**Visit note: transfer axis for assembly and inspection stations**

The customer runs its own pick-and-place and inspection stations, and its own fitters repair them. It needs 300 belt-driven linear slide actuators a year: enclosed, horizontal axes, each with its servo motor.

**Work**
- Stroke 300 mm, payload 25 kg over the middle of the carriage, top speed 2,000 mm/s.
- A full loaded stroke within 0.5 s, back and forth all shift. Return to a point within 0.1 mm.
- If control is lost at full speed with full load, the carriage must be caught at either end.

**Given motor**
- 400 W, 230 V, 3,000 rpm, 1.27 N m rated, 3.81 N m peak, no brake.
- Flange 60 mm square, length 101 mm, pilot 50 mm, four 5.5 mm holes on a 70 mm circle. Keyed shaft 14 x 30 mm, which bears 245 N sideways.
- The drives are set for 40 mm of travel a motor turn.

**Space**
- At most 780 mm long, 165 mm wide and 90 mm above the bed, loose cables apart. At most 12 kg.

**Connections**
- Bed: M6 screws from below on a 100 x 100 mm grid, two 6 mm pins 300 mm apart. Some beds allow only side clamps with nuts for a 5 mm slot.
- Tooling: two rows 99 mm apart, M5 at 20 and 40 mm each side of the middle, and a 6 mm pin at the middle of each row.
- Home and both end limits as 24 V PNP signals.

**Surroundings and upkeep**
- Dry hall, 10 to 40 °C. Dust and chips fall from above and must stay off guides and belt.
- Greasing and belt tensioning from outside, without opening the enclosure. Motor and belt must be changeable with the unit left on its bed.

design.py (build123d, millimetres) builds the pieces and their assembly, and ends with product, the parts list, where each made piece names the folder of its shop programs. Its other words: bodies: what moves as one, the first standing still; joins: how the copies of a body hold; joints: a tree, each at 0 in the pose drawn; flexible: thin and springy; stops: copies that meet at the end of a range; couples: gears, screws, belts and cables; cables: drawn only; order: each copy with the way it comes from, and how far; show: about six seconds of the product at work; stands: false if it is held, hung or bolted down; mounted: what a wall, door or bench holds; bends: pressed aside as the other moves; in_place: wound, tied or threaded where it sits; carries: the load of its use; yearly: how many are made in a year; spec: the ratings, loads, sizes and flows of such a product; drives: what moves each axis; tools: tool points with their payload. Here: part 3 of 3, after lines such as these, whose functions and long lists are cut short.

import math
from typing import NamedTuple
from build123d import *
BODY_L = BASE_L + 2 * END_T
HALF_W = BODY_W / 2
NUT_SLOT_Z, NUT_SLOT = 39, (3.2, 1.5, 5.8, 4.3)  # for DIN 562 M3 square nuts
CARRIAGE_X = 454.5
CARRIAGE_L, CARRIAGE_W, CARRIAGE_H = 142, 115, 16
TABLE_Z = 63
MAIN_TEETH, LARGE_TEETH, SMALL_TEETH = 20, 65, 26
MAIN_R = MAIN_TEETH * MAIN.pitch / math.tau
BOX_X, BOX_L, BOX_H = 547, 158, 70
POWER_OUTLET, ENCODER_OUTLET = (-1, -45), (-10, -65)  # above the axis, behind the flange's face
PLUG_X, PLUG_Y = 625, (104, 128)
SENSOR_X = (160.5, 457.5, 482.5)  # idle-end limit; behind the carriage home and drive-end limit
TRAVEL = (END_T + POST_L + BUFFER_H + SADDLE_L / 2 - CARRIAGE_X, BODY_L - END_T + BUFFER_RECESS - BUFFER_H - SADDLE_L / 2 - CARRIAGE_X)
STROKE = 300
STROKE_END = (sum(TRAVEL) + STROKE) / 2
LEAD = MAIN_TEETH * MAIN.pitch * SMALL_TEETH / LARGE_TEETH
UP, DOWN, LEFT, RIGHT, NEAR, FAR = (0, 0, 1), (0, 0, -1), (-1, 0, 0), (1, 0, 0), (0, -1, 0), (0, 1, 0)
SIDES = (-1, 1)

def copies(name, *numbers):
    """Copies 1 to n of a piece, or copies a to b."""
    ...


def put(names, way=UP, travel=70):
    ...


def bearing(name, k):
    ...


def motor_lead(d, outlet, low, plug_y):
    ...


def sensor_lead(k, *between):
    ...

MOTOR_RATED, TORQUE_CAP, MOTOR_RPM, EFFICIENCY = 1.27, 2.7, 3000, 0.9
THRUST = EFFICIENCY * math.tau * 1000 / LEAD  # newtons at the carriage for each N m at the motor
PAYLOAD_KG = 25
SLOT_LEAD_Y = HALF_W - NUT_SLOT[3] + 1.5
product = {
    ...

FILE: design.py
    "stops": [{"joint": "X", "at": TRAVEL[0], "between": ["Saddle-1", "Buffer-1"]}, {"joint": "X", "at": TRAVEL[1], "between": ["Saddle-1", "Buffer-3"]}],
    "couples": [
        {"follows": "drive shaft", "drive": "X", "ratio": math.degrees(1 / MAIN_R), "between": ["Drive pulley-1", "Belt clamp-2"], "belt": "Main belt-1"},
        {"follows": "idler", "drive": "X", "ratio": math.degrees(1 / MAIN_R), "between": ["Idler pulley-1", "Belt clamp-1"], "belt": "Main belt-1"},
        {"follows": "rotor", "drive": "drive shaft", "ratio": LARGE_TEETH / SMALL_TEETH, "between": ["Motor pulley-1", "Large pulley-1"], "belt": "Reduction belt-1"},
    ],
    "bends": [["Sealing strip-1", copy] for copy in copies("Lift roller", 2) + copies("Press roller", 2)],
    "drives": [{"joint": "X", "by": ["Servo motor-1", "Motor shaft-1"], "rated": round(MOTOR_RATED * THRUST), "peak": round(TORQUE_CAP * THRUST),
                "speed": MOTOR_RPM / 60 * LEAD, "brake": False}],
    "tools": [{"on": "Table-1", "at": [CARRIAGE_X, 0, TABLE_Z + CARRIAGE_H], "payload_kg": PAYLOAD_KG}],
    "stands": False, "mounted": ["Base-1"],  # screwed and pinned to the host from below, or clamped by the lower T-slots
    "carries": [{"on": ["Table-1"], "newtons": round(PAYLOAD_KG * 9.81)}],
    # The servo drive, the 24 V supply and the stop button are the host machine's. The button makes a stop of category 1: the drive brakes
    # at the capped torque, 0.14 s from full speed, and then its STO input cuts it. If the mains fail, its dynamic brake shorts the windings.
    # Its software limits, on the absolute encoder, slow the carriage within the stroke.
    # The drive's current and I2t limits guard the motor against overload. Its torque limit is set to 2.7 N m.
    # 230 V three-phase from the drive, 2.8 A rated and 6 A at the torque cap: power plug, lead 4 x 0.75 mm2 with earth, motor windings. There is no brake.
    # 5 V 0.15 A and serial data from the drive: encoder plug, shielded lead 4 x 0.2 mm2, encoder.
    # 24 V 15 mA from the controller to each sensor: its own plug, pins 1 and 3, and lead 3 x 0.14 mm2.
    # On pin 4 the idle-end limit, home and drive-end limit each switch an input; a limit trips 1 past the working stroke and 8 before
    # the buffers, and the drive brakes at the capped torque, which stops the full payload there from 0.48 m/s.
    "cables": [
        motor_lead(6, POWER_OUTLET, 16, PLUG_Y[0]),
        motor_lead(5, ENCODER_OUTLET, 7, PLUG_Y[1]),
        sensor_lead(0, (SENSOR_X[0] + 12, HALF_W + 8, 24), (SENSOR_X[0] + 50, HALF_W + 2, NUT_SLOT_Z), (SENSOR_X[0] + 75, SLOT_LEAD_Y, NUT_SLOT_Z),
                    (SENSOR_X[1] - 80, SLOT_LEAD_Y, NUT_SLOT_Z), (SENSOR_X[1] - 55, HALF_W + 2, NUT_SLOT_Z)),
        sensor_lead(1),
        sensor_lead(2),
    ],
    "order": [
        put("Base-1"),
        put(copies("Rail", 2)),
        put(copies("Rail screw", 16)),
        *[{"group": f"block {k}", "steps": [put(f"Guide block-{k}"), put(fitting, way, 10)]} for k, fitting, way in
          ((1, "Grease elbow-1", RIGHT), (2, "Grease nipple-1", FAR), (3, "Grease elbow-2", LEFT), (4, "Grease nipple-2", FAR))],
        *[put(f"@block {k}", RIGHT, 160) for k in (2, 1, 3, 4)],
        put("Saddle-1"),
        put(copies("Block screw", 16)),
        {"group": "idler", "steps": [put("Idler pulley-1"), put(bearing("Idler", 2), FAR, 10), put("Idler spacer-1", NEAR, 35), put(bearing("Idler", 1), NEAR, 10)]},

        {"group": "take-up", "steps": [
            put("Take-up block-1"), put("@idler", UP, 40), put("Idler collar-1", UP, 30), put("Idler shaft-1", NEAR, 90),
            put("Idler washer-1", FAR, 20), put("Idler nut-1", FAR, 20)]},
        put("@take-up", LEFT, 60),
        # On the bench: the pulley is pressed on with the shaft's collar backed, and each bearing by its inner ring
        {"group": "keyed shaft", "steps": [
            put("Drive shaft-1"), put("Drive pulley key-1", UP, 10), put("Drive pulley-1", NEAR, 55), put("Drive spacer-1", NEAR, 20),
            put(bearing("Drive", 1), NEAR, 15), put(bearing("Far", 1), FAR, 55)]},
        {"group": "drive head", "steps": [
            put("Pulley housing-1"), put("@keyed shaft", FAR, 70),
            put(copies("Housing dowel", 1, 2), LEFT, 15), put("Drive end plate-1", LEFT, 20), put(copies("Housing screw", 4), LEFT, 30),
            put(["Buffer stud-3", "Buffer-3"], LEFT, 15), put(["Buffer stud-4", "Buffer-4"], LEFT, 15)]},
        put(copies("End plate dowel", 3, 4), RIGHT, 15),
        put("@drive head", RIGHT, 30),
        put(copies("End plate screw", 5, 8), RIGHT, 100),
        put(copies("Belt clamp", 2)),
        {"put": ["Main belt-1"], "in_place": "threaded"},
        put(copies("Clamp cap", 2)),
        put(copies("Clamp screw", 8)),
        {"group": "idle end", "steps": [
            put("Idle end plate-1"), put(copies("Buffer post", 2), RIGHT, 15),
            put(["Buffer stud-1", "Buffer-1"], RIGHT, 15), put(["Buffer stud-2", "Buffer-2"], RIGHT, 15)]},
        put(copies("End plate dowel", 1, 2), LEFT, 15),
        put("@idle end", LEFT, 80),
        put(copies("End plate screw", 1, 4) + copies("Tension screw", 2), LEFT, 30),
        put(["Lock screw-1", "Grease port screw-1"], FAR, 30),
        put(copies("Housing dowel", 3, 4), FAR, 15),
        put("Motor plate-1", FAR, 50),
        put(copies("Motor plate screw", 4), FAR, 50),
        put("Large pulley key-1", UP, 40),
        put("Large pulley-1", FAR, 35),
        put("Large pulley screw-1", UP, 40),
        put("Large pulley screw-2", RIGHT, 30),
        {"group": "motor", "steps": [
            put(["Servo motor-1", "Motor shaft-1"]), put("Motor key-1", UP, 30), put("Motor pulley-1", FAR, 30),
            put("Motor pulley screw-1", UP, 30), put("Motor pulley screw-2", RIGHT, 30)]},
        put("@motor", NEAR, 60),
        put(copies("Motor nut bar", 2), FAR, 40),
        put(copies("Motor screw", 4), NEAR, 120),
        {"put": ["Reduction belt-1"], "in_place": "wound"},  # endless: it is slipped over the pulleys with the motor slid in
        {"group": "reduction cover", "steps": [put("Reduction cover-1"), put(copies("Cover lug", 2), NEAR, 20)]},
        put(copies("Cover standoff", 2), FAR, 30),
        put("@reduction cover", FAR, 45),
        put(copies("Reduction cover screw", 2), FAR, 15),
        put(copies("Cover lug screw", 2), UP, 10),
        put(copies("Table dowel", 2)),
        put(copies("Side cover", 2)),
        put(copies("Side cover screw", 6)),
        put(copies("Magnetic strip", 2)),
        put("Table-1"),
        put(copies("Table screw", 4)),
        *[{"group": f"lift roller {k}", "steps": [put(f"Lift roller-{k}"), put(f"Lift roller axle-{k}", FAR)]} for k in (1, 2)],
        put("@lift roller 1"),
        put("@lift roller 2"),
        put("Sealing strip-1"),
        put("Strip clamp-1"),
        put(copies("Strip clamp screw", 1, 2)),
        *[{"group": f"roller frame {k}", "steps": [
            put(f"Roller frame-{k}"), put(f"Press roller-{k}", DOWN, 20),
            put(f"Press roller pin-{2 * k - 1}", (0, -end, 0), 25), put(f"Press roller pin-{2 * k}", (0, end, 0), 25)]} for k, end in zip((1, 2), SIDES)],
        put("@roller frame 1"),
        put("@roller frame 2"),
        put("Carriage cover-1"),
        put(copies("Carriage cover screw", 4)),
        # The wave has drawn its length from the free end; a run of the carriage from the idle end irons the strip flat, and then that end is clamped
        put("Strip clamp-2"),
        put(copies("Strip clamp screw", 3, 4)),
        put(copies("Slot nut", 6), LEFT, BODY_L),
        put(copies("Photo sensor", 3), FAR, 20),
        put(copies("Sensor screw", 6), FAR, 20),
        put("Sensor flag-1"),
        put(copies("Flag screw", 2), FAR, 25),
        put(["Power plug-1", "Encoder plug-1", *copies("Sensor plug", 3)]),  # they come on their leads with motor and sensors
    ],
    "show": [
        {"move": {"X": STROKE_END - STROKE}, "seconds": 1.6},
        {"move": {"X": STROKE_END - 200}, "seconds": 0.8},
        {"move": {"X": STROKE_END - 100}, "seconds": 0.8},
        {"move": {"X": STROKE_END - STROKE}, "seconds": 1.2},
        {"move": {"X": STROKE_END}, "seconds": 1.6},
    ],
    "spec": {
        "size": [BOX_X + BOX_L, None, TABLE_Z + CARRIAGE_H],
        "grams": 9000,
        "volts": 230, "watts": 400,
        "loads": [{"on": "Table-1", "newtons": round(PAYLOAD_KG * 9.81), "way": list(DOWN)}],
    },
}
